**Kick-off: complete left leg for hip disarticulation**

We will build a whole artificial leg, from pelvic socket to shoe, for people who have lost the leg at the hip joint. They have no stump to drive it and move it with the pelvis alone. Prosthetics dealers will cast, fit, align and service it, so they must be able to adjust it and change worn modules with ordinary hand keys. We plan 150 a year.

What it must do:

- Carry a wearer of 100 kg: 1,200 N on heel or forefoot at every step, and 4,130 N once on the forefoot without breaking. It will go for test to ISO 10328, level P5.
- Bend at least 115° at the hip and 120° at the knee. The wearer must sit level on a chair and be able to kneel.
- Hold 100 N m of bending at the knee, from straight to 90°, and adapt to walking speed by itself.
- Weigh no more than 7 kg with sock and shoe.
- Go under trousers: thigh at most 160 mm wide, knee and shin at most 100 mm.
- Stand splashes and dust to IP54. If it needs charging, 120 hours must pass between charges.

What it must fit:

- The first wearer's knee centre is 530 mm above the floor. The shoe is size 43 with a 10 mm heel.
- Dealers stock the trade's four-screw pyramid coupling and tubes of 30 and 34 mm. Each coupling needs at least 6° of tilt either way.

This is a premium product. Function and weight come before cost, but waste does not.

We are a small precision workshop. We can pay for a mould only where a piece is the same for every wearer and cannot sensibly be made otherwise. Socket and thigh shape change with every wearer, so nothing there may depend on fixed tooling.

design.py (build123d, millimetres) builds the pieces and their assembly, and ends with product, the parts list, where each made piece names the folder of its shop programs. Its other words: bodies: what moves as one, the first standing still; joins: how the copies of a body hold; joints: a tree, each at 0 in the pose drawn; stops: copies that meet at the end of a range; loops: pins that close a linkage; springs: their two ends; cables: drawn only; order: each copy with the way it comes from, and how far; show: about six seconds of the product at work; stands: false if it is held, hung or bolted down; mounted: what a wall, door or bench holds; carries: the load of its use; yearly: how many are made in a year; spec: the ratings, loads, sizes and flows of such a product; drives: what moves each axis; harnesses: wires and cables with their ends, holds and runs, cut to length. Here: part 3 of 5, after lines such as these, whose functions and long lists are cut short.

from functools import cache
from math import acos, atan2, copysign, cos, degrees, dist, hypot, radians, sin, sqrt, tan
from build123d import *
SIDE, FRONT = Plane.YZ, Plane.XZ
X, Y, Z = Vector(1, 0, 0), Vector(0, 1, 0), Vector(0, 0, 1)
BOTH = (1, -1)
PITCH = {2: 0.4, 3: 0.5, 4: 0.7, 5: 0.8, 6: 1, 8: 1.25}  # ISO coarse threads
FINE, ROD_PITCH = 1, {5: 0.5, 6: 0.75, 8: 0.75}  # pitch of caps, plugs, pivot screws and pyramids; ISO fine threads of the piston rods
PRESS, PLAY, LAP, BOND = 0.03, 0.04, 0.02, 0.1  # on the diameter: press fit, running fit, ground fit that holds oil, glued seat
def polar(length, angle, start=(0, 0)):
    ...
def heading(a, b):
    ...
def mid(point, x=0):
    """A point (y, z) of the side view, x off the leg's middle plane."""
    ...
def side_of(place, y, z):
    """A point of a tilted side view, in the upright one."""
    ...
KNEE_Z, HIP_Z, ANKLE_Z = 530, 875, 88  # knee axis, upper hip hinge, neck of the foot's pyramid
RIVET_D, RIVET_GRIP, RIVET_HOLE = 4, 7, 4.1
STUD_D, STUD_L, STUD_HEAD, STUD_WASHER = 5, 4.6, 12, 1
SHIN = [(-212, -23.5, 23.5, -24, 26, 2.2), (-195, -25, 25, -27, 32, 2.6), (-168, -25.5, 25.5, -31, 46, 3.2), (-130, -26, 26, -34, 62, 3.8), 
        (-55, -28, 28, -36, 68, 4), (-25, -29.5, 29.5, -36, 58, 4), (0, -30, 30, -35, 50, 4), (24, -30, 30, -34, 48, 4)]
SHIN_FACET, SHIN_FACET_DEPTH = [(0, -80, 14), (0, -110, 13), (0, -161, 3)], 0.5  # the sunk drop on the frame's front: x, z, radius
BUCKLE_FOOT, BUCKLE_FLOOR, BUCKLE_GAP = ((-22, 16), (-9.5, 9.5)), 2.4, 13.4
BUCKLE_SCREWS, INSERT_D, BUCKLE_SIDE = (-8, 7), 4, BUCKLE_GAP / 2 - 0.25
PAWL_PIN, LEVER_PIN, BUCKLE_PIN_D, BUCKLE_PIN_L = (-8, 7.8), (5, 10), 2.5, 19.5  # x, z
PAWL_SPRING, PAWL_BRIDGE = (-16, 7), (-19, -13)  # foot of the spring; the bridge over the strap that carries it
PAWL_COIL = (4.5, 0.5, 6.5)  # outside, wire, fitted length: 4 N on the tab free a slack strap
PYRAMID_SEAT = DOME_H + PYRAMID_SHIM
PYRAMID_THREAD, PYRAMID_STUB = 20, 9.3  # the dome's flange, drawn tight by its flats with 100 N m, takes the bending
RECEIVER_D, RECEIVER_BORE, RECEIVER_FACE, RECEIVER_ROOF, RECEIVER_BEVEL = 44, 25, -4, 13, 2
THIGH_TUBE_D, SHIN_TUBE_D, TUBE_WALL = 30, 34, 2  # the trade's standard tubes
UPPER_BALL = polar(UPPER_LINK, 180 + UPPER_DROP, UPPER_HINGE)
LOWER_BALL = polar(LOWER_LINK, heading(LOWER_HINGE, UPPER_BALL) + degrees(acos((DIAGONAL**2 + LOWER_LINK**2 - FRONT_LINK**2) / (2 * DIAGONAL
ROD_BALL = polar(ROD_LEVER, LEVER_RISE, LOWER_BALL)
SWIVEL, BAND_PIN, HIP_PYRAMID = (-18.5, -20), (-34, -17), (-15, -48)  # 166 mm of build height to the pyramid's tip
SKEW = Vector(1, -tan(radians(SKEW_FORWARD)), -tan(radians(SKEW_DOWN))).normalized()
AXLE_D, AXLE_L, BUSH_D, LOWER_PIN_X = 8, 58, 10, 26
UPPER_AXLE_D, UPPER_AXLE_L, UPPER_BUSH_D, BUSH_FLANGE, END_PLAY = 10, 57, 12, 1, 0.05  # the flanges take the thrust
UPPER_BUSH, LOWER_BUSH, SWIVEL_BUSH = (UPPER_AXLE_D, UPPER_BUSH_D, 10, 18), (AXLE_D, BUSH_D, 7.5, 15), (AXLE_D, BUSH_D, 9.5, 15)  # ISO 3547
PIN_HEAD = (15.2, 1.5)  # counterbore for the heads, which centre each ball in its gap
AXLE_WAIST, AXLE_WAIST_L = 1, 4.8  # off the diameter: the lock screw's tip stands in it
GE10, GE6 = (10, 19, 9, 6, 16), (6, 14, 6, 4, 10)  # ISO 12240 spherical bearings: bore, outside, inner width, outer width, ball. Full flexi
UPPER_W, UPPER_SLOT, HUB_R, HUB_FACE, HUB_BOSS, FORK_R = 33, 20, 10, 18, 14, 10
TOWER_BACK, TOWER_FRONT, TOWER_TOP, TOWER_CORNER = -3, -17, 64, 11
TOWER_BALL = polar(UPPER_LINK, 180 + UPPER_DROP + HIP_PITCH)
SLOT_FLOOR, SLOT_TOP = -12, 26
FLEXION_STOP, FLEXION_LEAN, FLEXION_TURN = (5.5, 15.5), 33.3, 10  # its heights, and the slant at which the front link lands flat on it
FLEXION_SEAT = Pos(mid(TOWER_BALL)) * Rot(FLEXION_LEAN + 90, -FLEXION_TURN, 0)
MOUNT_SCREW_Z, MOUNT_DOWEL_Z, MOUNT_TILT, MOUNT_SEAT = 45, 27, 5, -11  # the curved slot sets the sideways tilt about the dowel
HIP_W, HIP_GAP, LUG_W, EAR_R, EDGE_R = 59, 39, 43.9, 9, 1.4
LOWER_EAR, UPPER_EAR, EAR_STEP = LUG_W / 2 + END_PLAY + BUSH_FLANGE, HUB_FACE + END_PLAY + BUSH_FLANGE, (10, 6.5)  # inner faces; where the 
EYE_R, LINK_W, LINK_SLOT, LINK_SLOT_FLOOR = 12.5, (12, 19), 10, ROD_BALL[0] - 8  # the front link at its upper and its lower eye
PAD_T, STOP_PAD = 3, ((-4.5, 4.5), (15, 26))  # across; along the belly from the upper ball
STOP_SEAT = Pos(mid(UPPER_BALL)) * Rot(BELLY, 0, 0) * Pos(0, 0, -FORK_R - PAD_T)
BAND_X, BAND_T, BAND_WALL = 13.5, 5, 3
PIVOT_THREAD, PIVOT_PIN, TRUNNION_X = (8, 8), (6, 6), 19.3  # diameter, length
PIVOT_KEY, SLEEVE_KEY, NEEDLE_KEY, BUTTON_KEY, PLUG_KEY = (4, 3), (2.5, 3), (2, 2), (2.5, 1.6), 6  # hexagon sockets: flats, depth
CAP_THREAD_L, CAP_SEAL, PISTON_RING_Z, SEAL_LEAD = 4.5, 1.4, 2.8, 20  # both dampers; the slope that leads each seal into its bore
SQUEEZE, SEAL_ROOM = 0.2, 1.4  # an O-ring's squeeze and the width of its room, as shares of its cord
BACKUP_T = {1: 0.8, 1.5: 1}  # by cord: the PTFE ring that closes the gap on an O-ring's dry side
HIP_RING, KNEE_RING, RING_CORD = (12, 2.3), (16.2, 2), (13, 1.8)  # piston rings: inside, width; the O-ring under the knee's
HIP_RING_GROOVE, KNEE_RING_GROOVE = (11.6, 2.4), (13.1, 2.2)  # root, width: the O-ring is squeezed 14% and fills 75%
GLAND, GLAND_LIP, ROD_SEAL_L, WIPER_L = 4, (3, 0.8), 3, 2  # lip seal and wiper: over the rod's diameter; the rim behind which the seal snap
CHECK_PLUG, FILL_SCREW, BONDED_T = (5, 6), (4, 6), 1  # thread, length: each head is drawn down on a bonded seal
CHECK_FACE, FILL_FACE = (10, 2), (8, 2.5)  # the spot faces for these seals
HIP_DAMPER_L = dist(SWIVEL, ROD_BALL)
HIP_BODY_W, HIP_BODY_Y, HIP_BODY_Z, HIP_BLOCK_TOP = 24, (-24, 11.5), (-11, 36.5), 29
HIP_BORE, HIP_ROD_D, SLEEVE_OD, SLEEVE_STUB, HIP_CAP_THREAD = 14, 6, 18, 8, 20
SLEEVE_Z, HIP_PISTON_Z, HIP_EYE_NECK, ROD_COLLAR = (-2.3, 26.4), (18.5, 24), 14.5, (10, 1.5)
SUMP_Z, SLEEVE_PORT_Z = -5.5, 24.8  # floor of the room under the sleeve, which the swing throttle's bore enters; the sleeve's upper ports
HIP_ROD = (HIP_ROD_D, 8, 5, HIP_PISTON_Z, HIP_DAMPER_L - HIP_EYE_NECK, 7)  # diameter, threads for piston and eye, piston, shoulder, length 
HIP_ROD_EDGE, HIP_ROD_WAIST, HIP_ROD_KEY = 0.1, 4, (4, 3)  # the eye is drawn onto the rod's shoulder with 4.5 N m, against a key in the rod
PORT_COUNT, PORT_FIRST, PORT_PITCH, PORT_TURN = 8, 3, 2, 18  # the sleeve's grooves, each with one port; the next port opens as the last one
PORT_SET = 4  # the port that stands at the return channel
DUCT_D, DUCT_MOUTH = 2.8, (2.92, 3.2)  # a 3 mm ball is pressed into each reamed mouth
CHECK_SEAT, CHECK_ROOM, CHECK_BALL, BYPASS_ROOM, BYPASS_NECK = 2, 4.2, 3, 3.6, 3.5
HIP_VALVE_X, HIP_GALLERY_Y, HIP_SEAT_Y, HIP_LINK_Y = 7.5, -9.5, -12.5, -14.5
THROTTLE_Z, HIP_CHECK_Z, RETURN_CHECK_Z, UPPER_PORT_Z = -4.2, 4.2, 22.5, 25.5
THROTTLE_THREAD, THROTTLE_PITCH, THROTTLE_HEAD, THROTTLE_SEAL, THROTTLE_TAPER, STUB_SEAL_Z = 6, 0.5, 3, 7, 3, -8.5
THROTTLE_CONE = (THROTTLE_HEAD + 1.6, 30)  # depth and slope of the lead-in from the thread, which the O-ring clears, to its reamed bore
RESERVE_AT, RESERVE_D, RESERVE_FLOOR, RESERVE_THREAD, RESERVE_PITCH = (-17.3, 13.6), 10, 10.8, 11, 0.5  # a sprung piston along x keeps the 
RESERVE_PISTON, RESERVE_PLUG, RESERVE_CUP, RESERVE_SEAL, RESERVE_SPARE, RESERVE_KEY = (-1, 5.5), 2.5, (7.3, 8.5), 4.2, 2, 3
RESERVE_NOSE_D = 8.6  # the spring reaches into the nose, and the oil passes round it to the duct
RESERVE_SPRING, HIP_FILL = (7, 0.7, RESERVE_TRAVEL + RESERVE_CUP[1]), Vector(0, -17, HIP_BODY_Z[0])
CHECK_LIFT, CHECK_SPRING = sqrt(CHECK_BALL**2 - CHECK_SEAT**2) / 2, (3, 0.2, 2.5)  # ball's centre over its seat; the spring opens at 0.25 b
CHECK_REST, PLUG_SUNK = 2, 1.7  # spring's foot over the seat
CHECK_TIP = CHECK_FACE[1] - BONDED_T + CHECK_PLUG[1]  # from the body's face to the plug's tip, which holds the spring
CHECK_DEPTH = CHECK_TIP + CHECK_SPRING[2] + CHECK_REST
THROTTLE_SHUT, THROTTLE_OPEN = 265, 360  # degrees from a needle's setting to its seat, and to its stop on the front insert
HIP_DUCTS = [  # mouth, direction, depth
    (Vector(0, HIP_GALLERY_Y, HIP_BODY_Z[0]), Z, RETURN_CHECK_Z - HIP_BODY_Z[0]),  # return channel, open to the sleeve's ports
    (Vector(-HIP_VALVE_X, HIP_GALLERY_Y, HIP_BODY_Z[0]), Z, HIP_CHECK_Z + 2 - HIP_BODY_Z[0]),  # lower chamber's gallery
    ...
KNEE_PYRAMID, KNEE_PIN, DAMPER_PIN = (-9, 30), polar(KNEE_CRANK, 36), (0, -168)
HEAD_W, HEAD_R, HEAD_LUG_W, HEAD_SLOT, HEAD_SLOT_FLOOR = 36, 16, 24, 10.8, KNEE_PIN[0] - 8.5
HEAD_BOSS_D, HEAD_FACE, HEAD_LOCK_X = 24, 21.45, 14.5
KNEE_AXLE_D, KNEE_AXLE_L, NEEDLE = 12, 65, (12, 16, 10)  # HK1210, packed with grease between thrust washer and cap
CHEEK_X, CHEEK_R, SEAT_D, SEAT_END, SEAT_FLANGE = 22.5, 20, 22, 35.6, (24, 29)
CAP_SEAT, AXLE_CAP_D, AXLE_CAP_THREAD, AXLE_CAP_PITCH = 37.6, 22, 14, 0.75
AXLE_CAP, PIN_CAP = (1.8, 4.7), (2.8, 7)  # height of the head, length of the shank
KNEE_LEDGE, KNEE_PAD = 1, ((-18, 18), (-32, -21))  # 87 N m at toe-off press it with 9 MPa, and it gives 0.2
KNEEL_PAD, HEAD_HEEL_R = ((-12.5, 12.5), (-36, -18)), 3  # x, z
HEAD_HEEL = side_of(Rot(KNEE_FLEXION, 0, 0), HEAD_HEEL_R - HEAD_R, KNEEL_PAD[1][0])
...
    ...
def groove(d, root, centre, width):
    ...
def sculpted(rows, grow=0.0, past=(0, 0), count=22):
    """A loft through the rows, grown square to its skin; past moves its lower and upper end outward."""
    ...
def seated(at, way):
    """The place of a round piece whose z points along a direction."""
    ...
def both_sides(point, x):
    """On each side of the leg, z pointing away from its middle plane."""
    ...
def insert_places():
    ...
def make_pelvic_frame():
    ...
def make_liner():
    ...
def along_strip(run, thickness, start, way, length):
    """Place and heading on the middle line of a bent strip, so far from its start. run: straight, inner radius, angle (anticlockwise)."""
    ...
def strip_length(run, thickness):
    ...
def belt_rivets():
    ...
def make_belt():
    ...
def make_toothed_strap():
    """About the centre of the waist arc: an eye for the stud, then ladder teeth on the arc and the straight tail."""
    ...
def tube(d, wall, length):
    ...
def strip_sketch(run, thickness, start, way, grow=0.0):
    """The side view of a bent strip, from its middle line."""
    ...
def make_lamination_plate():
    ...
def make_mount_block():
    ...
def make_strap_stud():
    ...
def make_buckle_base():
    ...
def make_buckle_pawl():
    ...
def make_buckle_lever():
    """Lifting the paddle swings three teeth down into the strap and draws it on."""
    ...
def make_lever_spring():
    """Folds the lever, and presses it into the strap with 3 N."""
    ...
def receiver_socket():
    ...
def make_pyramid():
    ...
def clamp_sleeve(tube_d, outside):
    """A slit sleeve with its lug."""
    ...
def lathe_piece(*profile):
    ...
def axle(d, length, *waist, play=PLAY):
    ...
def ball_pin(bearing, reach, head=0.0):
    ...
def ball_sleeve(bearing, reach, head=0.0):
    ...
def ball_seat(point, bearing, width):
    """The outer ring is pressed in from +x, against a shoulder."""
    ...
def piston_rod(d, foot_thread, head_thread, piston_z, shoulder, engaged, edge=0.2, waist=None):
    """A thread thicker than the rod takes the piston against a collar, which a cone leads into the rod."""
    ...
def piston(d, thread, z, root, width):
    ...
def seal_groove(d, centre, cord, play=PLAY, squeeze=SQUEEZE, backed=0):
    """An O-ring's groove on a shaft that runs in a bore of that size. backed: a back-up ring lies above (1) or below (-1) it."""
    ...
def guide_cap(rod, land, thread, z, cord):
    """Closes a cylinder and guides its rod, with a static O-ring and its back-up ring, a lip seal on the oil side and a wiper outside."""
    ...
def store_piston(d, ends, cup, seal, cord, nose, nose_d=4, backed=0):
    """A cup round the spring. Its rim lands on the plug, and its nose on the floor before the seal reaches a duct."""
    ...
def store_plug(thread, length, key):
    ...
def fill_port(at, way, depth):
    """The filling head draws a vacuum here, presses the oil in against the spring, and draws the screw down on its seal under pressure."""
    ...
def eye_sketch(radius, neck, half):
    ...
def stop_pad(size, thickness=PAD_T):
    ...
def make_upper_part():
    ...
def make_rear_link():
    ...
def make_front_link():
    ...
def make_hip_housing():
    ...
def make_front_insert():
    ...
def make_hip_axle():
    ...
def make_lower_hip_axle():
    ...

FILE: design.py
def make_upper_ball_pin():
    return ball_pin(GE10, UPPER_W / 2 - PIN_HEAD[1], PIN_HEAD[1])


def make_upper_ball_sleeve():
    return ball_sleeve(GE10, UPPER_W / 2 - PIN_HEAD[1], PIN_HEAD[1])


def make_lower_ball_pin():
    return ball_pin(GE10, LOWER_PIN_X, PIN_HEAD[1])


def make_lower_ball_sleeve():
    return ball_sleeve(GE10, LOWER_PIN_X, PIN_HEAD[1])


def make_rod_ball_pin():
    return ball_pin(GE6, BAND_X + BAND_T, 0.8)


def make_rod_ball_sleeve():
    return ball_sleeve(GE6, BAND_X + BAND_T, 0.8)


def make_pivot_screw():
    with BuildPart() as screw:
        turned([(0, -PIVOT_PIN[1]), *shank(PIVOT_PIN[0] - PLAY, -PIVOT_PIN[1], 0, 0.5), *shank(PIVOT_THREAD[0], 0, PIVOT_THREAD[1], 0.6, 0.6), (0, PIVOT_THREAD[1])])
        hex_socket(PIVOT_THREAD[1], -1, *PIVOT_KEY)
    return screw.part


def make_hip_stop_pad():
    return stop_pad(STOP_PAD)


def make_flexion_stop():
    with BuildPart() as stop:
        across(panel(SIDE, (TOWER_BALL[0] - EYE_R, SLOT_FLOOR), FLEXION_STOP), UPPER_SLOT - BOND)
        split(bisect_by=Plane(FLEXION_SEAT).offset(-EYE_R), keep=Keep.BOTTOM)
    return stop.part


def needle_hole(at, *steps):
    """From the front face: the thread, the O-ring's lead-in, and the bores behind it."""
    core, (depth, slope) = THROTTLE_THREAD - THROTTLE_PITCH, THROTTLE_CONE
    hole(at, Y, (THROTTLE_THREAD, THROTTLE_HEAD + 0.8), (core, depth), *steps, point=steps[-1][0] == CHECK_SEAT)
    turned([(0, depth), (core, depth), (0, depth + core / 2 / tan(radians(slope)))], at, Y, Mode.SUBTRACT)


def valve_hole(at, way, bore, end):
    """The plug's spot face and thread, the chamber, and the seat."""
    seat = CHECK_DEPTH - CHECK_LIFT + sqrt(CHECK_BALL**2 - bore**2) / 2
    hole(at, way, CHECK_FACE, (CHECK_PLUG[0], CHECK_TIP + 1.4), (CHECK_ROOM, seat), (bore, end), point=True)


def drill_ducts(ducts):
    for mouth, way, depth in ducts:
        hole(mouth, way, DUCT_MOUTH, (DUCT_D, depth), point=True)


def make_hip_damper_body():
    half, (front, back), (foot, top) = HIP_BODY_W / 2, HIP_BODY_Y, HIP_BODY_Z
    with BuildPart() as body:
        prism(outline(Plane.XY, [(-half, front, 1), (half, front, 1), (half, back, 2), (-half, back, 2)]), Z, foot, top)
        across(panel(SIDE, (front, -half), (HIP_BLOCK_TOP, top)), mode=Mode.SUBTRACT)
        post(-X * TRUNNION_X, X, 12, 2 * TRUNNION_X)
        for side in BOTH:
            hole(X * side * TRUNNION_X, -X * side, (PIVOT_PIN[0], PIVOT_PIN[1] + 1), lead=0.3)
        core, floor, sump = CAP_THREAD_L + 1.5 * FINE, top - SLEEVE_Z[0], top - SUMP_Z
        hole((0, 0, top), -Z, (HIP_CAP_THREAD, CAP_THREAD_L), (HIP_CAP_THREAD - FINE, core), (SLEEVE_OD, floor), (HIP_BORE + 0.5, sump), (SLEEVE_STUB, top - foot))
        for depth, d, flare in ((core, SLEEVE_OD, 0.6), (sump, SLEEVE_STUB, 0.8)):
            seal_cone((0, 0, top), -Z, depth, d, d + flare)
        drill_ducts(HIP_DUCTS)
        seat = HIP_SEAT_Y - front
        for side, end in zip(BOTH, (HIP_GALLERY_Y, -1)):  # the swing throttle's bore goes on into the lower chamber
            needle_hole((side * HIP_VALVE_X, front, THROTTLE_Z), (CHECK_ROOM, seat), (CHECK_SEAT, end - front))
            needle_hole((side * HIP_VALVE_X, front, HIP_CHECK_Z), (CHECK_ROOM, seat), (BYPASS_ROOM, seat + CHECK_REST + CHECK_SPRING[2]))
        valve_hole((0, front, RETURN_CHECK_Z), Y, CHECK_SEAT, HIP_GALLERY_Y - front)
        hole(mid(RESERVE_AT, -half), X, (RESERVE_THREAD, RESERVE_PLUG + 0.5), (RESERVE_THREAD - RESERVE_PITCH, RESERVE_PLUG + 1.5), (RESERVE_D, half + RESERVE_FLOOR))
        seal_cone(mid(RESERVE_AT, -half), X, RESERVE_PLUG + 1.5, RESERVE_D, RESERVE_THREAD - RESERVE_PITCH)
        fill_port(HIP_FILL, Z, -foot)
    return body.part


def sleeve_ports():
    """Mouth, direction, diameter and depth of the free-swing ports, the upper ports and the floor's holes."""
    ports = [(polar(1, -90 + (k - PORT_SET) * PORT_TURN), PORT_FIRST + k * PORT_PITCH, 1, SLEEVE_OD) for k in range(PORT_COUNT)]
    ports += [((side, 0), SLEEVE_PORT_Z, 1.5, SLEEVE_OD - 2) for side in BOTH]
    floor = [(Vector(side * 5.6, 0, SLEEVE_Z[0]), Z, 2, 4) for side in BOTH]
    return [(Vector(out) * wall / 2 + Z * z, -Vector(out), d, 3) for out, z, d, wall in ports] + floor


def make_ported_sleeve():
    foot, (floor, top), step = HIP_BODY_Z[0], SLEEVE_Z, UPPER_PORT_Z - 1.5
    grooves = [corner for k in range(PORT_COUNT) for corner in groove(HIP_BORE, HIP_BORE + 0.8, PORT_FIRST + k * PORT_PITCH, 1.1)]
    with BuildPart() as sleeve:
        turned([(0, foot), (SLEEVE_STUB - 0.8, foot), (SLEEVE_STUB - PLAY, foot + 0.4), *seal_groove(SLEEVE_STUB, STUB_SEAL_Z, 1), (SLEEVE_STUB - PLAY, floor),
                *shank(SLEEVE_OD - LAP, floor, step, 0.3), (SLEEVE_OD - 2, step), (SLEEVE_OD - 2, top - 0.05), (HIP_BORE, top - 0.05), *reversed(grooves), (HIP_BORE, 0), (0, 0)])
        hex_socket(foot, 1, *SLEEVE_KEY)
        for mouth, way, d, depth in sleeve_ports():
            hole(mouth, way, (d, depth))
    return sleeve.part


def make_hip_piston():
    return piston(HIP_BORE, HIP_ROD[1], HIP_PISTON_Z, *HIP_RING_GROOVE)


def make_hip_piston_rod():
    """The cap's seals go on over a thimble that covers thread and shoulder."""
    with BuildPart() as rod:
        add(piston_rod(*HIP_ROD, HIP_ROD_EDGE, HIP_ROD_WAIST))
        hex_socket(HIP_PISTON_Z[0], 1, *HIP_ROD_KEY)
    return rod.part


def make_hip_rod_eye():
    with BuildPart() as eye:
        across(eye_sketch(9.5, HIP_EYE_NECK, 4), LINK_SLOT - 2)
        ball_seat((0, 0), GE6, LINK_SLOT - 2)
        hole((0, 0, -HIP_EYE_NECK), Z, (5, HIP_EYE_NECK))
    return eye.part


def make_hip_guide_cap():
    return guide_cap(HIP_ROD_D, SLEEVE_OD, HIP_CAP_THREAD, (SLEEVE_Z[1], HIP_BODY_Z[1]), 1)


def valve_head(start):
    """Corners of the sealed and threaded head that needles and bypass seats share."""
    return [(CHECK_ROOM - PLAY, start), *seal_groove(CHECK_ROOM, -THROTTLE_SEAL, 1), (CHECK_ROOM - PLAY, -THROTTLE_HEAD),
            *shank(THROTTLE_THREAD, -THROTTLE_HEAD, 0, 0.3, 0.3), (0, 0)]


def make_throttle_needle():
    """From the body's front face. Its slender taper meters the oil in the reamed seat, and the cone behind it shuts."""
    seat = HIP_BODY_Y[0] - HIP_SEAT_Y
    tip, cone = seat - 1.4, seat + THROTTLE_PITCH * THROTTLE_SHUT / 360
    with BuildPart() as needle:
        turned([(0, tip), (CHECK_SEAT - 2 * (cone - tip) * tan(radians(THROTTLE_TAPER)), tip), *shank(CHECK_SEAT + 0.6, cone, seat + 3.2, 0.3), *valve_head(seat + 3.2)])
        hex_socket(0, -1, *NEEDLE_KEY)
    return needle.part


def bypass_inlet():
    return (Vector(0, -BYPASS_NECK / 2, HIP_BODY_Y[0] - HIP_LINK_Y), Y, 1.5, BYPASS_NECK + 1)


def make_bypass_seat():
    """From the body's front face. Its end is screwed tight on a shoulder, and the ball seats on its bore."""
    seat = HIP_BODY_Y[0] - HIP_SEAT_Y
    with BuildPart() as plug:
        turned([(0, seat), *shank(CHECK_ROOM - PLAY, seat, seat + 0.8), *shank(BYPASS_NECK, seat + 0.8, seat + 3.2), *valve_head(seat + 3.2)])
        hole((0, 0, seat), Z, (CHECK_SEAT, 2.9), point=True)
        mouth, way, d, depth = bypass_inlet()
        hole(mouth, way, (d, depth))
        hex_socket(0, -1, *NEEDLE_KEY)
    return plug.part


def coil_spring(outer, wire, length):
    return tube(outer, wire, length)


def make_pawl_spring():
    return coil_spring(*PAWL_COIL)


def make_check_spring():
    return coil_spring(*CHECK_SPRING)


def make_reserve_piston():
    """Its seal meets high pressure only if hot oil drives it onto the plug."""
    return store_piston(RESERVE_D, RESERVE_PISTON, RESERVE_CUP, RESERVE_SEAL, 1, RESERVE_FLOOR - RESERVE_SPARE, RESERVE_NOSE_D, backed=-1)


def make_reserve_plug():
    return store_plug(RESERVE_THREAD, RESERVE_PLUG, RESERVE_KEY)


def make_reserve_spring():
    return coil_spring(*RESERVE_SPRING)


# ======== Knee


def bay_ears():
    return [Vector(side * x, FRAME_BACK, z) for x, z in BAY_EARS for side in BOTH]


def shin_facet():
    with BuildPart() as facet:
        prism(wrapped(FRONT, [*SHIN_FACET, SHIN_FACET[1]]), Y, -60, 0)
        add(sculpted(SHIN, -SHIN_FACET_DEPTH), mode=Mode.SUBTRACT)
    return facet.part


def make_knee_frame():
    """A channel, open behind, in one piece with the tube's clamp. The 4130 N ultimate load on the forefoot bends it with under 100 MPa."""
    with BuildPart() as frame:
        add(sculpted(SHIN))
        add(shin_facet(), mode=Mode.SUBTRACT)
        cheek = [(FRAME_BACK, CHEEK_R, CHEEK_R - 1), (-CHEEK_R, CHEEK_R, CHEEK_R - 2), (-CHEEK_R, KNEE_LEDGE), (-60, KNEE_LEDGE)]
        across(outline(SIDE, [(-60, -250), (FRAME_BACK, -250), *cheek]), mode=Mode.INTERSECT)
        for floor, half in FRAME_POCKETS:
            prism(outline(FRONT, mirrored(half)), Y, floor, FRAME_BACK, Mode.SUBTRACT)
        seat = SHIN_TUBE_TOP - SHIN[0][0]
        hole((0, 0, SHIN[0][0]), Z, (SHIN_TUBE_D, seat), (SHIN_TUBE_D - 5, seat + 10))
        add(clamp_sleeve(SHIN_TUBE_D, CLAMP_D).moved(CLAMP_FOOT))
        hole((0, FRAME_BACK, DRAIN_Z), -Y, (DRAIN_D, FRAME_BACK))
        for point, d, face, spot in (((0, 0), SEAT_D, SEAT_FLANGE[1], SEAT_FLANGE[0] + 1), (DAMPER_PIN, AXLE_D, PIN_SEAT_X[1], BUTTON_D + 0.5)):
            cross_hole(point, d, 2 * face, 0.4)
            for side in BOTH:
                hole(mid(point, side * face), X * side, (spot, 5))
        for at in bay_ears():
            tapped(at, -Y, 3, 6)
        for x, z in ANGLE_SCREWS:
            tapped((x, FRAME_POCKETS[0][0], z), -Y, 2, 6)
    return frame.part


def make_electronics_case():
    """Closes the frame behind the damper. The board lies in its tray, and the cables come up through a seal in the tray's lower wall."""
    half, sill, (low, high), foot = BAY_W / 2, BAY_ROOM[1][0] - CABLE_SEAL[1], BAY_Z, FRAME_POCKETS[0][1][-1][1]
    (ear_x, ear_z), (tab_x, tab_z) = BAY_EARS
    across_bay, back = Plane(BAY * FRONT.location), Plane(BAY).y_dir

    def flanks(wall):
        return outline(FRONT, mirrored([(half - wall, 0), (half - wall, DAMPER_PIN[1] + 8), (half - 4 - wall, foot - 1)]))

    with BuildPart() as room:
        rear = [(BAY_RIM - BAY_WALL, 1.3), (BAY_RIM - BAY_WALL, sill - 3), (BAY_FRONT, sill - 3), (BAY_FRONT, high + 15)]
        across(outline(SIDE, [(FRAME_BACK - 1, foot + BAY_WALL), *[side_of(BAY, *point) for point in rear], (FRAME_BACK - 1, ear_z + 10)]), BAY_W)
        prism(flanks(half - CHEEK_X), Y, 0, 100, Mode.INTERSECT)
    with BuildPart() as case:
        across(outline(SIDE, [(FRAME_BACK, foot), (*side_of(BAY, BAY_RIM, 0), 4), side_of(BAY, BAY_RIM, high), side_of(BAY, BAY_FRONT - 1, high), (FRAME_BACK, ear_z - 5)]), BAY_W + 1)
        prism(flanks(0), Y, 0, 100, Mode.INTERSECT)
        add(room.part, mode=Mode.SUBTRACT)
        for side in BOTH:
            prism(panel(FRONT, (side * CHEEK_X, side * (ear_x + 3)), (ear_z - 10, ear_z + 3.5), 2), Y, FRAME_BACK, FRAME_BACK + EAR_T)
            prism(panel(FRONT, (side * (tab_x - 4), side * (tab_x + 4)), (tab_z - 4, foot + BAY_WALL), 1), Y, FRAME_BACK, FRAME_BACK + EAR_T)
        for at in bay_ears():
            hole(at, Y, (3.4, EAR_T))
        prism(panel(across_bay, *BAY_ROOM, BAY_CORNER), back, BAY_FLOOR, BAY_RIM, Mode.SUBTRACT)
        prism(panel(across_bay, (-CABLE_SEAL[0] / 2, CABLE_SEAL[0] / 2), (sill, BAY_ROOM[1][0])), back, BAY_FLOOR, BAY_RIM, Mode.SUBTRACT)
        prism(panel(across_bay, (2 - CABLE_SEAL[0] / 2, CABLE_SEAL[0] / 2 - 2), (low, sill)), back, BAY_FLOOR, BAY_RIM - BAY_WALL, Mode.SUBTRACT)
        for spot in MAIN_HOLES:
            top = (MAIN_SEAT * Pos(*spot, MAIN_BOARD[2])).position
            post(top, -back, 5, 4.5)
            hole(top, -back, (1.8, 4.8))
        hole(SOUND_VENT_SEAT.position, -back, (SOUND_HOLE, BAY_FLOOR - BAY_FRONT + 1))
        for x, z in BAY_SCREWS:
            top = (BAY * Pos(x, BAY_RIM, z)).position
            post(top, -back, 5.5, BAY_RIM - BAY_FRONT)
            hole(top, -back, (1.8, 6.8))
    return case.part


def gasket_loop(plane, width):
    with BuildSketch(plane) as loop:
        for out, mode in ((GASKET_LINE + width / 2, Mode.ADD), (GASKET_LINE - width / 2, Mode.SUBTRACT)):
            add(panel(Plane.XY, *[(low - out, high + out) for low, high in BAY_ROOM], BAY_CORNER + out), mode=mode)
    return loop.sketch


def make_cover_gasket():
    with BuildPart() as gasket:
        extrude(gasket_loop(Plane.XY, GASKET[0]), GASKET[1])
    return gasket.part


def make_cable_seal():
    half = CABLE_SEAL[0] / 2 + CABLE_SQUEEZE
    with BuildPart() as seal:  # a knife cut from the edge to each hole lets the cable in
        extrude(panel(Plane.XY, (-half, half), (BAY_FLOOR, BAY_RIM + CABLE_SQUEEZE)), CABLE_SEAL[1])
        for x, d in BAY_CABLES.values():
            hole((x, CABLE_Y, 0), Z, (d, CABLE_SEAL[1]))
    return seal.part


def make_tube_plug():
    with BuildPart() as plug:  # keeps water out of the sensor tube
        post((0, 0, 0), Z, SHIN_TUBE_D - 2 * TUBE_WALL + 0.4, TUBE_PLUG_T)
        hole((*GAUGE_HOLE, 0), Z, (GAUGE_CABLE_D, TUBE_PLUG_T))
    return plug.part


def charger_magnets():
    return [Vector(0, BAY_BACK, MAIN_BOARD_AT[1] + side * CHARGER_REACH) for side in BOTH]


def make_rear_cover():
    """Two magnets hold the Qi charger on its flat back, over the coil. Two ribs keep the cell off the board's screws."""
    with BuildPart() as cover:
        prism(panel(FRONT, (-BAY_W / 2, BAY_W / 2), BAY_Z, 5), Y, BAY_RIM, BAY_BACK)
        fillet(cover.edges().group_by(Axis.Y)[-1], 4)
        prism(panel(FRONT, *BAY_ROOM, BAY_CORNER), Y, BAY_RIM, BAY_BACK - BAY_WALL, Mode.SUBTRACT)
        prism(gasket_loop(FRONT, GASKET_GROOVE[0]), Y, BAY_RIM, BAY_RIM + GASKET_GROOVE[1], Mode.SUBTRACT)
        for x, z in MAIN_HOLES:
            width, thickness, gap = CELL_RIB
            faces = sorted(MAIN_BOARD_AT[1] + copysign(CELL[2] / 2 + gap + t, z) for t in (0, thickness))
            prism(panel(FRONT, (x - width / 2, x + width / 2), faces), Y, BAY_RIM, BAY_BACK - 1)
        for at in charger_magnets():
            post(at, -Y, CHARGER_MAGNET[0] + 3, CHARGER_MAGNET[1] + 1)
            hole(at, -Y, (CHARGER_MAGNET[0] + 2 * BOND, CHARGER_MAGNET[1]))
        for x, z in BAY_SCREWS:
            hole((x, BAY_BACK, z), -Y, (4.8, BAY_BACK - BAY_RIM - BAY_SEAT), (2.5, BAY_BACK - BAY_RIM))
    return cover.part


def make_knee_head():
    top, under = KNEE_PYRAMID[1] - PYRAMID_SEAT, KNEE_LEDGE + PAD_T
    crown = [(8.5, top - 2, 2), (-26, top - 4, 4), (KNEE_PAD[1][0] + 0.5, under + 1.5, 1.5), (-20.6, under - 4.5, -4.5)]
    with BuildPart() as head:
        across(wrapped(SIDE, [(0, 0, HEAD_R), *crown]), HEAD_W)
        across(wrapped(SIDE, [(0, 0, HEAD_R), (*HEAD_HEEL, HEAD_HEEL_R), (*KNEE_PIN, 7.5), *crown]), HEAD_LUG_W)
        across(panel(SIDE, (HEAD_SLOT_FLOOR, 40), (-20, 30)), HEAD_SLOT, Mode.SUBTRACT)
        for side in BOTH:
            post(X * side * HEAD_W / 2, X * side, HEAD_BOSS_D, HEAD_FACE - HEAD_W / 2)
        cross_hole((0, 0), KNEE_AXLE_D, 2 * HEAD_FACE, 0.4)
        cross_hole(KNEE_PIN, AXLE_D, HEAD_LUG_W, 0.3)
        hole((0, KNEE_PYRAMID[0], top), -Z, (PYRAMID_THREAD, PYRAMID_STUB + 1.5), (PYRAMID_THREAD - FINE, PYRAMID_STUB + 4))
        hole((HEAD_LOCK_X, HEAD_R + 1, 0), -Y, (4, HEAD_R + 1))
    return head.part


def make_knee_axle():
    return axle(KNEE_AXLE_D, KNEE_AXLE_L)


def make_bearing_seat():
    length = SEAT_END - CHEEK_X
    flange = SEAT_FLANGE[1] - CHEEK_X
    return lathe_piece(*shank(SEAT_D + PRESS, 0, flange, 0.4), *shank(SEAT_FLANGE[0], flange, length, last=1.2), (AXLE_CAP_THREAD, length), (AXLE_CAP_THREAD, NEEDLE[2]),
                       *shank(NEEDLE[1] - PRESS, NEEDLE[2], 0, last=-0.3))


def button(d, height, length, thread, pitch):
    with BuildPart() as cap:
        turned([(0, -length), *threaded(thread, -length, 0, pitch), (d, 0), (d, height, height - 0.4), (0, height)])
        hex_socket(height, -1, *BUTTON_KEY)
    return cap.part


def make_axle_cap():
    return button(AXLE_CAP_D, *AXLE_CAP, AXLE_CAP_THREAD, AXLE_CAP_PITCH)


def make_pin_cap():
    return button(BUTTON_D, *PIN_CAP, 5, PITCH[5])


def make_lower_damper_pin():
    end = PIN_SEAT_X[1] - 0.05
    with BuildPart() as pin:
        turned([(0, -end), *shank(AXLE_D - PLAY, -end, end, 0.4, 0.4), (0, end)])
        for side in BOTH:
            tapped(Z * side * end, -Z * side, 5, 8.5)
    return pin.part


def make_upper_damper_pin():
    end, seat = HEAD_LUG_W / 2, HEAD_SLOT / 2 + 0.6  # its last length is pressed into the lug
    return lathe_piece((0, -end), *shank(AXLE_D - PLAY, -end, seat, 0.5), *shank(AXLE_D + PRESS, seat, end, last=0.3), (0, end))


def make_knee_stop_pad():
    return stop_pad(KNEE_PAD)


def make_knee_flexion_pad():
    return stop_pad(KNEEL_PAD, -FRAME_POCKETS[0][0] - HEAD_R)

def make_valve_block():
    (front, back), top = BLOCK_Y, BLOCK_TOP
    with BuildPart() as block:
        across(wrapped(SIDE, [(0, 0, 9), (back - 4, BLOCK_FOOT + 4, 4), (back, top, 0), (front, top, 0), (front + 2, BLOCK_FOOT + 1, 2)]), BLOCK_W)
        cross_hole((0, 0), BUSH_D, BLOCK_W, 0.3)
        depth, seat = top - CYLINDER_Z[0], top - LINER_Z[0]
        hole((0, 0, top), -Z, (CYLINDER_THREAD, depth - 1.5), (CYLINDER_THREAD - FINE, depth), (CYLINDER_BORE, seat - LINER_SEAT), (LINER_OD, seat), (SPRING_POCKET, top - SPRING_FLOOR))
        fill_port(KNEE_FILL, -X, BLOCK_W / 2)
        core = STORE_PLUG + 2.5
        hole((0, front, STORE_Z), Y, (STORE_THREAD, STORE_PLUG + 0.5), (STORE_THREAD - FINE, core), (STORE_D, STORE_FLOOR - front))
        seal_cone((0, front, STORE_Z), Y, core, STORE_D, STORE_THREAD - FINE)
        for side, check in zip(BOTH, KNEE_CHECKS):  # extension and flexion: a check valve and a rotary valve each
            valve_hole(*check, KNEE_CHECK_SEAT, BLOCK_W / 2)
            hole((side * KNEE_VALVE_X, KNEE_VALVE_Y, top), -Z, (SPOOL_D, top - SPOOL_FOOT), (3, top - STORE_Z - 8), lead=0.4, point=True)
        drill_ducts(KNEE_DUCTS)
        for spot in CASE_SCREWS:
            tapped((*spot, top), -Z, 2, 5)
        tapped(CLIP_SCREW, -Y, 2, 5.2)
        hole(PROBE_AT, -Y, (PROBE[0] + BOND, PROBE[1]), point=True)
    return block.part


def make_knee_cylinder():
    (foot, top), core = CYLINDER_Z, KNEE_CAP_THREAD - FINE
    nose, mouth = [*shank(CYLINDER_SEAL[0], foot + CYLINDER_SEAL[1], foot), (CYLINDER_THREAD - 1.2 * FINE, foot)], top - CAP_THREAD_L - 2.5
    return lathe_piece(*nose, *threaded(CYLINDER_THREAD, foot + CYLINDER_NOSE, BLOCK_TOP + 2, FINE), *shank(CYLINDER_OD, BLOCK_TOP + 2, top, last=0.4),
                       *shank(KNEE_CAP_THREAD, top, top - CAP_THREAD_L), *shank(core, top - CAP_THREAD_L, mouth),
                       *shank(CYLINDER_BORE, mouth - seal_lead(CYLINDER_BORE, core), foot + CYLINDER_SEAL[1]))


def liner_ports():
    """Under the centring land, from the upper chamber into the room round the liner."""
    count, d = LINER_PORTS
    ways = [Vector(polar(1, 360 * (k + 0.5) / count)) for k in range(count)]
    return [(out * CYLINDER_BORE / 2 + Z * (LINER_Z[1] - LINER_LAND - 0.5 - d / 2), -out, d, 4) for out in ways]


def make_cylinder_liner():
    (foot, top), land, mouth = LINER_Z, LINER_Z[1] - LINER_LAND, KNEE_BORE + 1
    with BuildPart() as liner:
        turned([*shank(LINER_OD + PRESS, foot, land, 0.3), *shank(CYLINDER_BORE - PLAY, land, top, 0.2, 0.2), (mouth, top), *shank(KNEE_BORE, top - seal_lead(KNEE_BORE, mouth), foot)])
        for at, way, d, depth in liner_ports():
            hole(at, way, (d, depth))
    return liner.part


def make_knee_piston():
    return piston(KNEE_BORE, KNEE_ROD[1], KNEE_PISTON_Z, *KNEE_RING_GROOVE)


def make_knee_piston_rod():
    return piston_rod(*KNEE_ROD)


def make_knee_return_spring():
    return coil_spring(*RETURN_SPRING)


def make_knee_rod_eye():
    with BuildPart() as eye:
        across(eye_sketch(7.5, KNEE_EYE_NECK, 4.5), KNEE_EYE_W)
        cross_hole((0, 0), BUSH_D, KNEE_EYE_W, 0.3)
        hole((0, 0, -KNEE_EYE_NECK), Z, (6, KNEE_EYE_NECK))
    return eye.part


def make_knee_guide_cap():
    return guide_cap(KNEE_ROD_D, CYLINDER_BORE, KNEE_CAP_THREAD, (LINER_Z[1], CYLINDER_Z[1]), 1.5)


def spool_ports():
    """The valve's ports and the upper groove's drain, all right through."""
    return [(Vector(0, -SPOOL_D / 2, z), Y, d, SPOOL_D + 1) for z, d in (*[(z, SPOOL_PORT) for z in SPOOL_PORTS_Z], (SPOOL_DRAIN_Z, 0.9))]


def vee_places():
    """The centre of the metering vee that trails from each mouth of each port."""
    return [Rot(0, 0, turn) * Pos(*VEE_CENTRE, z + VEE_RISE) for z in SPOOL_PORTS_Z for turn in (0, 180)]


def make_valve_spool():
    foot, land = SPOOL_FOOT + 0.3, SPOOL_D - SPOOL_LAP
    grooves = [corner for z in (*SPOOL_GROOVES, SPOOL_DRAIN_Z) for corner in groove(land, SPOOL_D - 1, z, 1)]
    with BuildPart() as spool:
        turned([(0, foot), (SPOOL_D - 0.6, foot), (land, foot + 0.3), *grooves, *seal_groove(SPOOL_D, SPOOL_SEAL_Z, 1, SPOOL_LAP, SPOOL_SQUEEZE), (land, BLOCK_TOP + 0.05),
                *shank(SPOOL_MAGNET[0], BLOCK_TOP + 0.05, SPOOL_MAGNET_Z), *shank(SPOOL_HUB - PLAY, SPOOL_MAGNET_Z, SPOOL_TOP, last=0.3), (0, SPOOL_TOP)])
        hole((0, 0, foot), Z, (3, SPOOL_DRAIN_Z + 0.6 - foot), point=True)
        for mouth, way, d, depth in spool_ports():
            hole(mouth, way, (d, depth))
        for place in vee_places():
            vee = outline(Plane(place * Rot(0, 0, VEE_ARC[0]) * FRONT.location), [(VEE_R, 0), (VEE_R + 1, 0), (VEE_R + 1, -tan(radians(VEE_FLANK)))])
            revolve(vee, Axis(place.position, Z), VEE_ARC[1] - VEE_ARC[0], mode=Mode.SUBTRACT)
        across(panel(SIDE, (-TANG / 2, TANG / 2), (SPOOL_TOP - TANG_DEPTH, SPOOL_TOP)), mode=Mode.SUBTRACT)
    return spool.part


def make_accumulator_piston():
    return store_piston(STORE_D, STORE_PISTON, STORE_CUP, STORE_SEAL, 1.5, STORE_FLOOR - STORE_SPARE)


def make_accumulator_plug():
    return store_plug(STORE_THREAD, STORE_PLUG, PLUG_KEY)


def make_accumulator_spring():
    return coil_spring(*STORE_SPRING)


def make_valve_drive_case():
    with BuildPart() as case:
        prism(panel(Plane.XY, (-CASE_W / 2, CASE_W / 2), CASE_Y, 1), Z, BLOCK_TOP, CASE_TOP)
        for x, y in CASE_SCREWS:
            prism(wrapped(Plane.XY, [(x, y, 2.8), (x, CASE_Y[0] + 3, 2.8)]), Z, BLOCK_TOP, BLOCK_TOP + CASE_FOOT)
            hole((x, y, BLOCK_TOP), Z, (2.4, CASE_FOOT))
        for side in BOTH:
            hole((side * KNEE_VALVE_X, KNEE_VALVE_Y, CASE_TOP), -Z, (MOTOR_D + BOND, CASE_TOP - MOTOR_Z), (SPOOL_HUB + 0.5, CASE_TOP - BLOCK_TOP), lead=0.3)
            hole((side * KNEE_VALVE_X, KNEE_VALVE_Y, BLOCK_TOP), Z, (SPOOL_MAGNET[0] + 0.7, SPOOL_MAGNET_Z + SPOOL_MAGNET[1] + 0.2 - BLOCK_TOP))
        for spot in SERVO_HOLES:
            hole((SERVO_SEAT * Pos(*spot)).position, -Y, (1.8, 6.5))
    return case.part


def make_servo_hood():
    """Covers both motors and the servo board; its mouth is potted with silicone round the lead."""
    half, front = CASE_W / 2 + BOND, CASE_Y[0] - BOND
    with BuildPart() as hood:
        prism(panel(Plane.XY, (-half - HOOD_WALL, half + HOOD_WALL), (front - HOOD_WALL, HOOD_BACK + HOOD_WALL), 2), Z, BLOCK_TOP, HOOD_TOP + HOOD_WALL)
        fillet(hood.edges().group_by(Axis.Z)[-1], 1)
        prism(panel(Plane.XY, (-half, half), (front, HOOD_BACK), 1), Z, BLOCK_TOP, HOOD_TOP, Mode.SUBTRACT)
        for x, y in CASE_SCREWS:
            prism(panel(Plane.XY, (x - 3, x + 3), (y, front + 1)), Z, BLOCK_TOP, BLOCK_TOP + CASE_FOOT + 2.3, Mode.SUBTRACT)
    return hood.part


def board(size, holes):
    with BuildPart() as bare:
        with BuildSketch():
            RectangleRounded(*size[:2], BOARD_CORNER)
            with Locations(*holes):
                Circle(BOARD_HOLE / 2, mode=Mode.SUBTRACT)
        extrude(amount=size[2])
    return bare.part


def make_main_board():
    return board(MAIN_BOARD, MAIN_HOLES)


def make_servo_board():
    return board(SERVO_BOARD, SERVO_HOLES)


# ======== Ankle and foot


def make_ankle_receiver():
    """Its spigot is bonded and pinned into the sensor tube, which its floor seals."""
    spigot = SHIN_TUBE_D - 2 * TUBE_WALL - BOND
    with BuildPart() as receiver:
        turned([(0, RECEIVER_FACE), *shank(RECEIVER_D, RECEIVER_FACE, RECEIVER_ROOF - 2, RECEIVER_BEVEL), *shank(SHIN_TUBE_D, ANKLE_FLOOR, ANKLE_SHOULDER),
                (spigot, ANKLE_SHOULDER, ANKLE_ROOT), (spigot, ANKLE_TOP - 0.5), (spigot - 1, ANKLE_TOP), (ANKLE_BORE[1], ANKLE_TOP), (ANKLE_BORE[0], ANKLE_FLOOR), (0, ANKLE_FLOOR)])
        cross_hole((0, ANKLE_SHOULDER + ANKLE_PIN_Z), ANKLE_PIN[0])
        receiver_socket()
    return receiver.part


def make_foot_adapter():
    with BuildPart() as block:
        extrude(panel(Plane.XY, *FOOT_BLOCK, 9), FOOT_BLOCK_T)
        chamfer(block.edges().filter_by(Axis.Z, reverse=True), FOOT_BLOCK_BEVEL)
        hole((0, 0, 0), Z, (PYRAMID_THREAD, FOOT_BLOCK_T))
        for spot in FOOT_SCREWS:
            hole((*spot, 0), Z, (6, FOOT_BLOCK_T))
    return block.part


FORE_L = strip_length(FORE_RUN, FORE_T)
TOE = along_strip(FORE_RUN, FORE_T, FORE_START, 180, FORE_L)[0]
HEEL_FRONT = (HEEL_START, TOE[1] - (FORE_T + HEEL_T) / 2)
HEEL = along_strip(HEEL_RUN, HEEL_T, HEEL_FRONT, 0, strip_length(HEEL_RUN, HEEL_T))[0]


def leaf_spring(run, thickness, width, start, way, corners):
    """A bent leaf whose first and last end are rounded in plan."""
    with BuildPart() as leaf:
        across(strip_sketch(run, thickness, start, way), width)
        for end, radius in zip((0, strip_length(run, thickness)), corners):
            tip = mid(along_strip(run, thickness, start, way, end)[0])
            fillet(leaf.edges().filter_by(Axis.Z).sort_by_distance(tip)[:2], radius)
    return leaf.part


def forefoot_top(length):
    """The upper face, from which plies drop off between the adapter and the toe."""
    at, way = along_strip(FORE_RUN, FORE_T, FORE_START, 180, length)
    share = max(length - FORE_RUN[0][0], 0) / (FORE_L - FORE_RUN[0][0])
    return polar(FORE_T / 2 - share * (FORE_T - FORE_TIP), way - 90, at)


def make_forefoot_spring():
    """Of the bought carbon foot: 175 MPa at toe-off, and 600 MPa at the 4130 N ultimate load."""
    top = [forefoot_top(FORE_RUN[0][0] + 2 + (FORE_L - FORE_RUN[0][0] - 2) * k / 12) for k in range(13)]
    with BuildPart() as spring:
        add(leaf_spring(FORE_RUN, FORE_T, FORE_W, FORE_START, 180, FORE_CORNERS))
        with BuildSketch(SIDE) as taper:
            with BuildLine():
                Spline(*top)
                Polyline(top[-1], (TOE[0] - 1, top[-1][1]), (TOE[0] - 1, ANKLE_Z), (top[0][0], ANKLE_Z), top[0])
            make_face()
        across(taper.sketch, mode=Mode.SUBTRACT)
        prism(wrapped(Plane.XY, [(0, TOE[0] - 5, TOE_SPLIT[0] / 2), (0, TOE[0] + TOE_SPLIT[1] - TOE_SPLIT[0] / 2, TOE_SPLIT[0] / 2)]), Z, 0, 50, Mode.SUBTRACT)
        for spot in FOOT_SCREWS:
            hole((*spot, FORE_START[1] - FORE_T), Z, (FOOT_SCREW_HOLE, 2 * FORE_T))
        for spot in SOLE_BOLTS:  # threaded inserts
            hole((*spot, TOE[1] - FORE_T), Z, (5, 2 * FORE_T))
    return spring.part


def make_heel_spring():
    with BuildPart() as spring:
        add(leaf_spring(HEEL_RUN, HEEL_T, HEEL_W, HEEL_FRONT, 0, HEEL_CORNERS))
        for spot in SOLE_BOLTS:
            countersunk((*spot, HEEL_FRONT[1] - HEEL_T / 2), Z, 5, HEEL_T)
    return spring.part


def make_heel_wedge():
    corners = []
    for runs, strip, side in ((WEDGE_RUNS[0], (FORE_RUN, FORE_T, FORE_START, 180), 90), (WEDGE_RUNS[1], (HEEL_RUN, HEEL_T, HEEL_FRONT, 0), 90)):
        corners += [(*polar(strip[1] / 2, way + side, at), 1) for at, way in (along_strip(*strip, s) for s in runs)]
    with BuildPart() as wedge:
        extrude(outline(Plane.XY, corners), WEDGE_W)
    return wedge.part


# ======== Bought parts


def screw(d, length, head, key):
    """head: its corners from the bearing face up; key: across the flats of its socket."""
    top = head[-1][1] if head else 0
    with BuildPart() as piece:
        turned([(0, -length), *shank(d, -length, head[0][1] if head else 0, min(0.12 * d, 0.6)), *[c for c in head if c[0] != d], (0, top)])
        hex_socket(top, -1, key, 0.3 * d)
    return piece.part


def cap_screw(d, length, head_d, key):
    return screw(d, length, [(head_d, 0), (head_d, d, 0.1 * d)], key)


def round_screw(d, length, head_d, height, key):
    return screw(d, length, [(head_d, 0), (head_d, height, 0.85 * height)], key)


def sunk_screw(d, length, key):
    return screw(d, length, [(d, -0.62 * d), (2.24 * d, 0)], key)


def set_screw(d, length):
    return screw(d, length, [], d / 2)


def dowel(d, length):
    return lathe_piece((0, 0), *shank(d, 0, length, 0.1 * d, 0.1 * d), (0, length))


def disc(d, height, bore=0):
    return lathe_piece((bore, 0), (d, 0), (d, height), (bore, height))


def slab(*size):
    with BuildPart() as piece:
        Box(*size, align=(Align.CENTER, Align.MIN, Align.CENTER))
        fillet(piece.edges().filter_by(Axis.Z), 0.4 * size[1])
    return piece.part


def small_screw(length=6.5):
    return round_screw(2.2, length, 4.2, 1.8, 1.5)


def cable_clip():
    with BuildPart() as clip:
        with BuildSketch():
            add(panel(Plane.XY, (-CLIP_REACH, CLIP_W / 2), (0, 2 * CLIP_T)))
            with Locations(CLIP_EYE):
                Circle(CLIP_EYE[1])
                Circle(SERVO_LEAD_D / 2, mode=Mode.SUBTRACT)
        extrude(amount=CLIP_W / 2, both=True)
        hole((0, 0, 0), Y, (2.2, 2 * CLIP_T))
    return clip.part


def spring_band():
    """Stretched by a quarter, as at full extension; the two bands start the swing with 5 N m."""
    length, foot, top = dist(BAND_PIN, ROD_BALL), PIVOT_PIN[0] / 2, (GE6[0] + 2) / 2
    with BuildPart() as band:
        for wall, mode in ((BAND_WALL, Mode.ADD), (0, Mode.SUBTRACT)):
            prism(wrapped(Plane.XY, [(0, 0, foot + wall), (0, length, top + wall)]), Z, 0, BAND_T, mode)
    return band.part


def piston_ring(bore, inside, width):
    """From the piston's foot."""
    low, high = PISTON_RING_Z - width / 2, PISTON_RING_Z + width / 2
    return lathe_piece(*shank(bore, low, high, 0.15, 0.15), *shank(inside, high, low))


def rod_seal(rod):
    """From the guide cap's foot: a U-cup whose lips face the oil."""
    lips, heel, outside = GLAND_LIP[1] + 0.2, GLAND_LIP[1] + 0.2 + ROD_SEAL_L, rod + GLAND
    return lathe_piece((rod - 0.4, lips), (rod + 1.2, lips), (rod + GLAND / 2, lips + 1.4), (outside - 1.2, lips), (outside + 0.4, lips), (outside, heel), (rod, heel))


def wiper(rod):
    """From the guide cap's top."""
    return lathe_piece((rod + 1, -WIPER_L), (rod + GLAND, -WIPER_L), (rod + GLAND, 0), (rod + 2.4, 0), (rod + 1.6, -0.6), (rod + 0.6, 0), (rod - 0.3, 0))


def flanged_bush(bore, outside, length, flange):
    """From the face on which its flange lies."""
    return lathe_piece(*shank(outside, BUSH_FLANGE - length, 0), *shank(flange, 0, BUSH_FLANGE), *shank(bore, BUSH_FLANGE, BUSH_FLANGE - length))


def angle_sensor():
    with BuildPart() as sensor:
        prism(panel(FRONT, *ANGLE_SENSOR[:2], 1), Y, 0, ANGLE_SENSOR[2])
        for x, z in ANGLE_SCREWS:
            hole((x, 0, z), Y, (2.2, ANGLE_SENSOR[2]))
    return sensor.part


def o_ring(bore, cord):
    with BuildPart() as ring:
        Torus((bore + cord) / 2, cord / 2)
    return ring.part


def backup_ring(d, cord):
    """From the middle of its O-ring, in a bore of that size."""
    near, far = SEAL_ROOM * cord / 2, SEAL_ROOM * cord / 2 + BACKUP_T[cord]
    return lathe_piece(*shank(d, near, far), *shank(d - 2 * (1 - SQUEEZE) * cord, far, near))


def steel_ball():
    with BuildPart() as ball:
        Sphere(CHECK_BALL / 2)
    return ball.part


def rivet(d, grip):
    head, height = 1.75 * d, 0.6 * d
    return lathe_piece((0, -grip - height), (head, -grip - height, height - 0.1), (head, -grip), *shank(d, -grip, 0), (head, 0), (head, height, height - 0.1), (0, height))


def bearing_ball(bearing):
    with BuildPart() as ball:
        Sphere(bearing[4] / 2 - 0.02)
        Cylinder(bearing[1], bearing[2], mode=Mode.INTERSECT)
        Hole(bearing[0] / 2)
    return ball.part


def bearing_ring(bearing):
    with BuildPart() as ring:
        Cylinder(bearing[1] / 2, bearing[3])
        Sphere(bearing[4] / 2, mode=Mode.SUBTRACT)
    return ring.part


def valve_motor():
    return lathe_piece((0, 5), (MOTOR_SHAFT + PLAY, 5), (MOTOR_SHAFT + PLAY, 0), *shank(MOTOR_D, 0, MOTOR_L, 0.3, 0.3), (0, MOTOR_L))


def valve_motor_shaft():
    tip = SPOOL_TOP - TANG_DEPTH + 0.3 - MOTOR_Z
    with BuildPart() as shaft:
        post(Z * tip, Z, MOTOR_SHAFT, 4.95 - tip)
        for side in BOTH:
            prism(panel(FRONT, (-2, 2), (tip, -0.5)), Y * side, (TANG - LAP) / 2, 2, Mode.SUBTRACT)
    return shaft.part


# ======== Places of repeated pieces


def hip_valve(x, z, y):
    return HIP_DAMPER * seated((x, y, z), -Y)


BALL_JOINTS = [HIP * seated(mid(point), X) for point in (UPPER_BALL, LOWER_BALL, ROD_BALL)]
ADAPTERS = [place * seat for place, seat in zip(PYRAMIDS, ADAPTER_SEATS)]
TUBE_CLAMP, KNEE_BAY = KNEE * CLAMP_FOOT, KNEE * BAY
LEVER_AXLES = [place * Pos(LEVER_PIN[0], 0, LEVER_PIN[1]) * Rot(90, 0, 0) for place in BUCKLES]
RESERVE = HIP_DAMPER * seated(mid(RESERVE_AT), X)
BANDS = [HIP * Pos(mid(BAND_PIN, x)) * Rot(heading(BAND_PIN, ROD_BALL) - 90, 0, 0) * SIDE.location for x in (BAND_X, -BAND_X - BAND_T)]
VALVES = [KNEE_DAMPER * Pos(side * KNEE_VALVE_X, KNEE_VALVE_Y, 0) for side in BOTH]  # extension, flexion
BYPASSES = [hip_valve(side * HIP_VALVE_X, HIP_CHECK_Z, HIP_BODY_Y[0]) for side in BOTH]
CHECK_VALVES = [*[HIP_DAMPER * seated((side * HIP_VALVE_X, HIP_SEAT_Y, HIP_CHECK_Z), Y) for side in BOTH], hip_valve(0, RETURN_CHECK_Z, HIP_SEAT_Y),
                *[KNEE_DAMPER * seated(mouth + way * CHECK_DEPTH, -way) for mouth, way in KNEE_CHECKS]]
CHECK_FACES = [place * Pos(0, 0, CHECK_DEPTH - CHECK_FACE[1]) for place in CHECK_VALVES[len(BYPASSES):]]
FILL_FACES = [place * Pos(0, 0, -FILL_FACE[1]) for place in (HIP_DAMPER * seated(HIP_FILL, -Z), KNEE_DAMPER * seated(KNEE_FILL, X))]
DUCT_PLUGS = [place * seated(mouth + way * PLUG_SUNK, -way) for place, ducts in ((HIP_DAMPER, HIP_DUCTS), (KNEE_DAMPER, KNEE_DUCTS)) for mouth, way, _ in ducts]
THROTTLES = [hip_valve(side * HIP_VALVE_X, THROTTLE_Z, HIP_BODY_Y[0]) for side in BOTH]  # extension, flexion
STORE = KNEE_DAMPER * seated(Z * STORE_Z, Y)
CELL_SEAT = KNEE_BAY * Pos(mid(MAIN_BOARD_AT) + Y * CELL_PAD)
FOOT_SEAT = STANCE * Pos(0, 0, ANKLE_Z - PYRAMID_SEAT - FOOT_BLOCK_T)

if __name__ == "__main__":
    strap, stud, buckle, pawl, lever = make_toothed_strap(), make_strap_stud(), make_buckle_base(), make_buckle_pawl(), make_buckle_lever()
    pyramid, pivot_screw, check_spring = make_pyramid(), make_pivot_screw(), make_check_spring()
    assembly = Compound(children=[
        Pos() * make_pelvic_frame(),  # Pelvic frame-1
        Pos() * make_liner(),  # Liner-1
        Pos() * make_belt(),  # Belt-1
        *[seated(at, Y) * rivet(RIVET_D, RIVET_GRIP) for at in belt_rivets()],  # Belt rivet
        *[place * strap for place in STRAP_PLACES],  # Toothed strap
        *[place * stud for place in STUDS],  # Strap stud
        *[place * Pos(0, 0, -STUD_L - STUD_WASHER) * disc(STUD_HEAD, STUD_WASHER, 3.2) for place in STUDS],  # Stud washer
        *[place * seated(-Z * (STUD_L + STUD_WASHER), -Z) * round_screw(3, 4, 5.7, 1.65, 2) for place in STUDS],  # Stud screw
        *[place * buckle for place in BUCKLES],  # Buckle base
        *[place * pawl for place in BUCKLES],  # Buckle pawl
        *[place * lever for place in BUCKLES],  # Buckle lever
        *[place * seated((x, BUCKLE_PIN_L / 2, z), Y) * rivet(BUCKLE_PIN_D, BUCKLE_PIN_L) for place in BUCKLES for x, z in (PAWL_PIN, LEVER_PIN)],  # Buckle pin
        *[place * make_lever_spring() for place in LEVER_AXLES],  # Lever spring
        *[place * disc(INSERT_D, -4, 3) for place in insert_places()],  # Buckle insert
        *[place * Pos(x, 0, BUCKLE_FLOOR) * sunk_screw(3, 6, 2) for place in BUCKLES for x in BUCKLE_SCREWS],  # Buckle screw
        *[place * Pos(PAWL_SPRING[0], 0, PAWL_SPRING[1]) * make_pawl_spring() for place in BUCKLES],  # Pawl spring
        UPPER * make_lamination_plate(),  # Lamination plate-1
        UPPER * make_mount_block(),  # Mount block-1
        UPPER * seated((0, TOWER_BACK - 7, MOUNT_DOWEL_Z), Y) * dowel(8, 16),  # Mount dowel-1

        UPPER * seated((0, MOUNT_SEAT, MOUNT_SCREW_Z), -Y) * disc(16, 1.6, 8.4),  # Mounting washer-1
        UPPER * seated((0, MOUNT_SEAT - 1.6, MOUNT_SCREW_Z), -Y) * round_screw(8, 20, 14, 4.4, 5),  # Mounting screw-1
        UPPER * make_upper_part(),  # Upper part-1
        REAR * make_rear_link(),  # Rear link-1
        HIP * make_front_link(),  # Front link-1
        HIP * make_hip_housing(),  # Hip housing-1
        HIP * make_front_insert(),  # Front insert-1
        UPPER * seated((0, 0, 0), SKEW) * make_hip_axle(),  # Hip axle-1
        HIP * seated((0, 0, 0), X) * make_lower_hip_axle(),  # Lower hip axle-1
        *[place * seated(Y * ((d - AXLE_WAIST) / 2 + slant + 5), Y) * set_screw(4, 5) for place, d, slant in ((UPPER, UPPER_AXLE_D, -1.6 * SKEW.Y), (HIP, AXLE_D, 0))],  # Axle lock screw
        *[UPPER * seated(SKEW * side * UPPER_EAR, -SKEW * side) * flanged_bush(*UPPER_BUSH) for side in BOTH],  # Upper bush
        *[HIP * seated(X * side * LOWER_EAR, -X * side) * flanged_bush(*LOWER_BUSH) for side in BOTH],  # Lower bush
        *[place * bearing_ring(GE10) for place in BALL_JOINTS[:2]],  # Link bearing ring
        *[place * bearing_ball(GE10) for place in BALL_JOINTS[:2]],  # Link bearing ball
        BALL_JOINTS[2] * bearing_ring(GE6),  # Rod bearing ring-1
        BALL_JOINTS[2] * bearing_ball(GE6),  # Rod bearing ball-1
        BALL_JOINTS[0] * make_upper_ball_pin(),  # Upper ball pin-1
        BALL_JOINTS[1] * make_lower_ball_pin(),  # Lower ball pin-1
        BALL_JOINTS[2] * make_rod_ball_pin(),  # Rod ball pin-1
        BALL_JOINTS[0] * Rot(180, 0, 0) * make_upper_ball_sleeve(),  # Upper ball sleeve-1
        BALL_JOINTS[1] * Rot(180, 0, 0) * make_lower_ball_sleeve(),  # Lower ball sleeve-1
        BALL_JOINTS[2] * Rot(180, 0, 0) * make_rod_ball_sleeve(),  # Rod ball sleeve-1
        *[HIP * place * pivot_screw for point in (SWIVEL, BAND_PIN) for place in both_sides(point, HIP_GAP / 2 - 0.1)],  # Pivot screw
        *[place * spring_band() for place in BANDS],  # Spring band
        HIP * STOP_SEAT * make_hip_stop_pad(),  # Hip stop pad-1
        UPPER * make_flexion_stop(),  # Flexion stop-1
        HIP_DAMPER * make_hip_damper_body(),  # Hip damper body-1
        HIP_DAMPER * make_ported_sleeve(),  # Ported sleeve-1
        HIP_DAMPER * make_hip_piston(),  # Hip piston-1
        HIP_DAMPER * Pos(0, 0, HIP_PISTON_Z[0]) * piston_ring(HIP_BORE, *HIP_RING),  # Hip piston ring-1
        HIP_DAMPER * make_hip_piston_rod(),  # Hip piston rod-1
        HIP_DAMPER * Pos(0, 0, HIP_DAMPER_L) * make_hip_rod_eye(),  # Hip rod eye-1
        HIP_DAMPER * make_hip_guide_cap(),  # Hip guide cap-1
        HIP_DAMPER * Pos(0, 0, SLEEVE_Z[1] + CAP_SEAL) * o_ring(16, 1),  # Hip cap seal-1
        HIP_DAMPER * Pos(0, 0, SLEEVE_Z[1] + CAP_SEAL) * backup_ring(SLEEVE_OD, 1),  # Hip cap back-up ring-1
        HIP_DAMPER * Pos(0, 0, SLEEVE_Z[1]) * rod_seal(HIP_ROD_D),  # Hip rod seal-1
        HIP_DAMPER * Pos(0, 0, HIP_BODY_Z[1]) * wiper(HIP_ROD_D),  # Hip wiper-1
        HIP_DAMPER * Pos(0, 0, STUB_SEAL_Z) * o_ring(6, 1),  # Hip shaft seal-1
        *[place * make_throttle_needle() for place in THROTTLES],  # Throttle needle
        *[place * make_bypass_seat() for place in BYPASSES],  # Bypass seat
        *[place * Pos(0, 0, -THROTTLE_SEAL) * o_ring(2.5, 1) for place in THROTTLES + BYPASSES],  # Needle seal
        RESERVE * Pos(0, 0, RESERVE_PISTON[0]) * make_reserve_piston(),  # Reserve piston-1
        RESERVE * Pos(0, 0, RESERVE_PISTON[0] + RESERVE_SEAL) * o_ring(8, 1),  # Reserve seal-1
        RESERVE * seated(Z * (RESERVE_PISTON[0] + RESERVE_SEAL), -Z) * backup_ring(RESERVE_D, 1),  # Reserve back-up ring-1
        RESERVE * Pos(0, 0, RESERVE_PLUG - HIP_BODY_W / 2) * make_reserve_spring(),  # Reserve spring-1
        RESERVE * Pos(0, 0, -HIP_BODY_W / 2) * make_reserve_plug(),  # Reserve plug-1
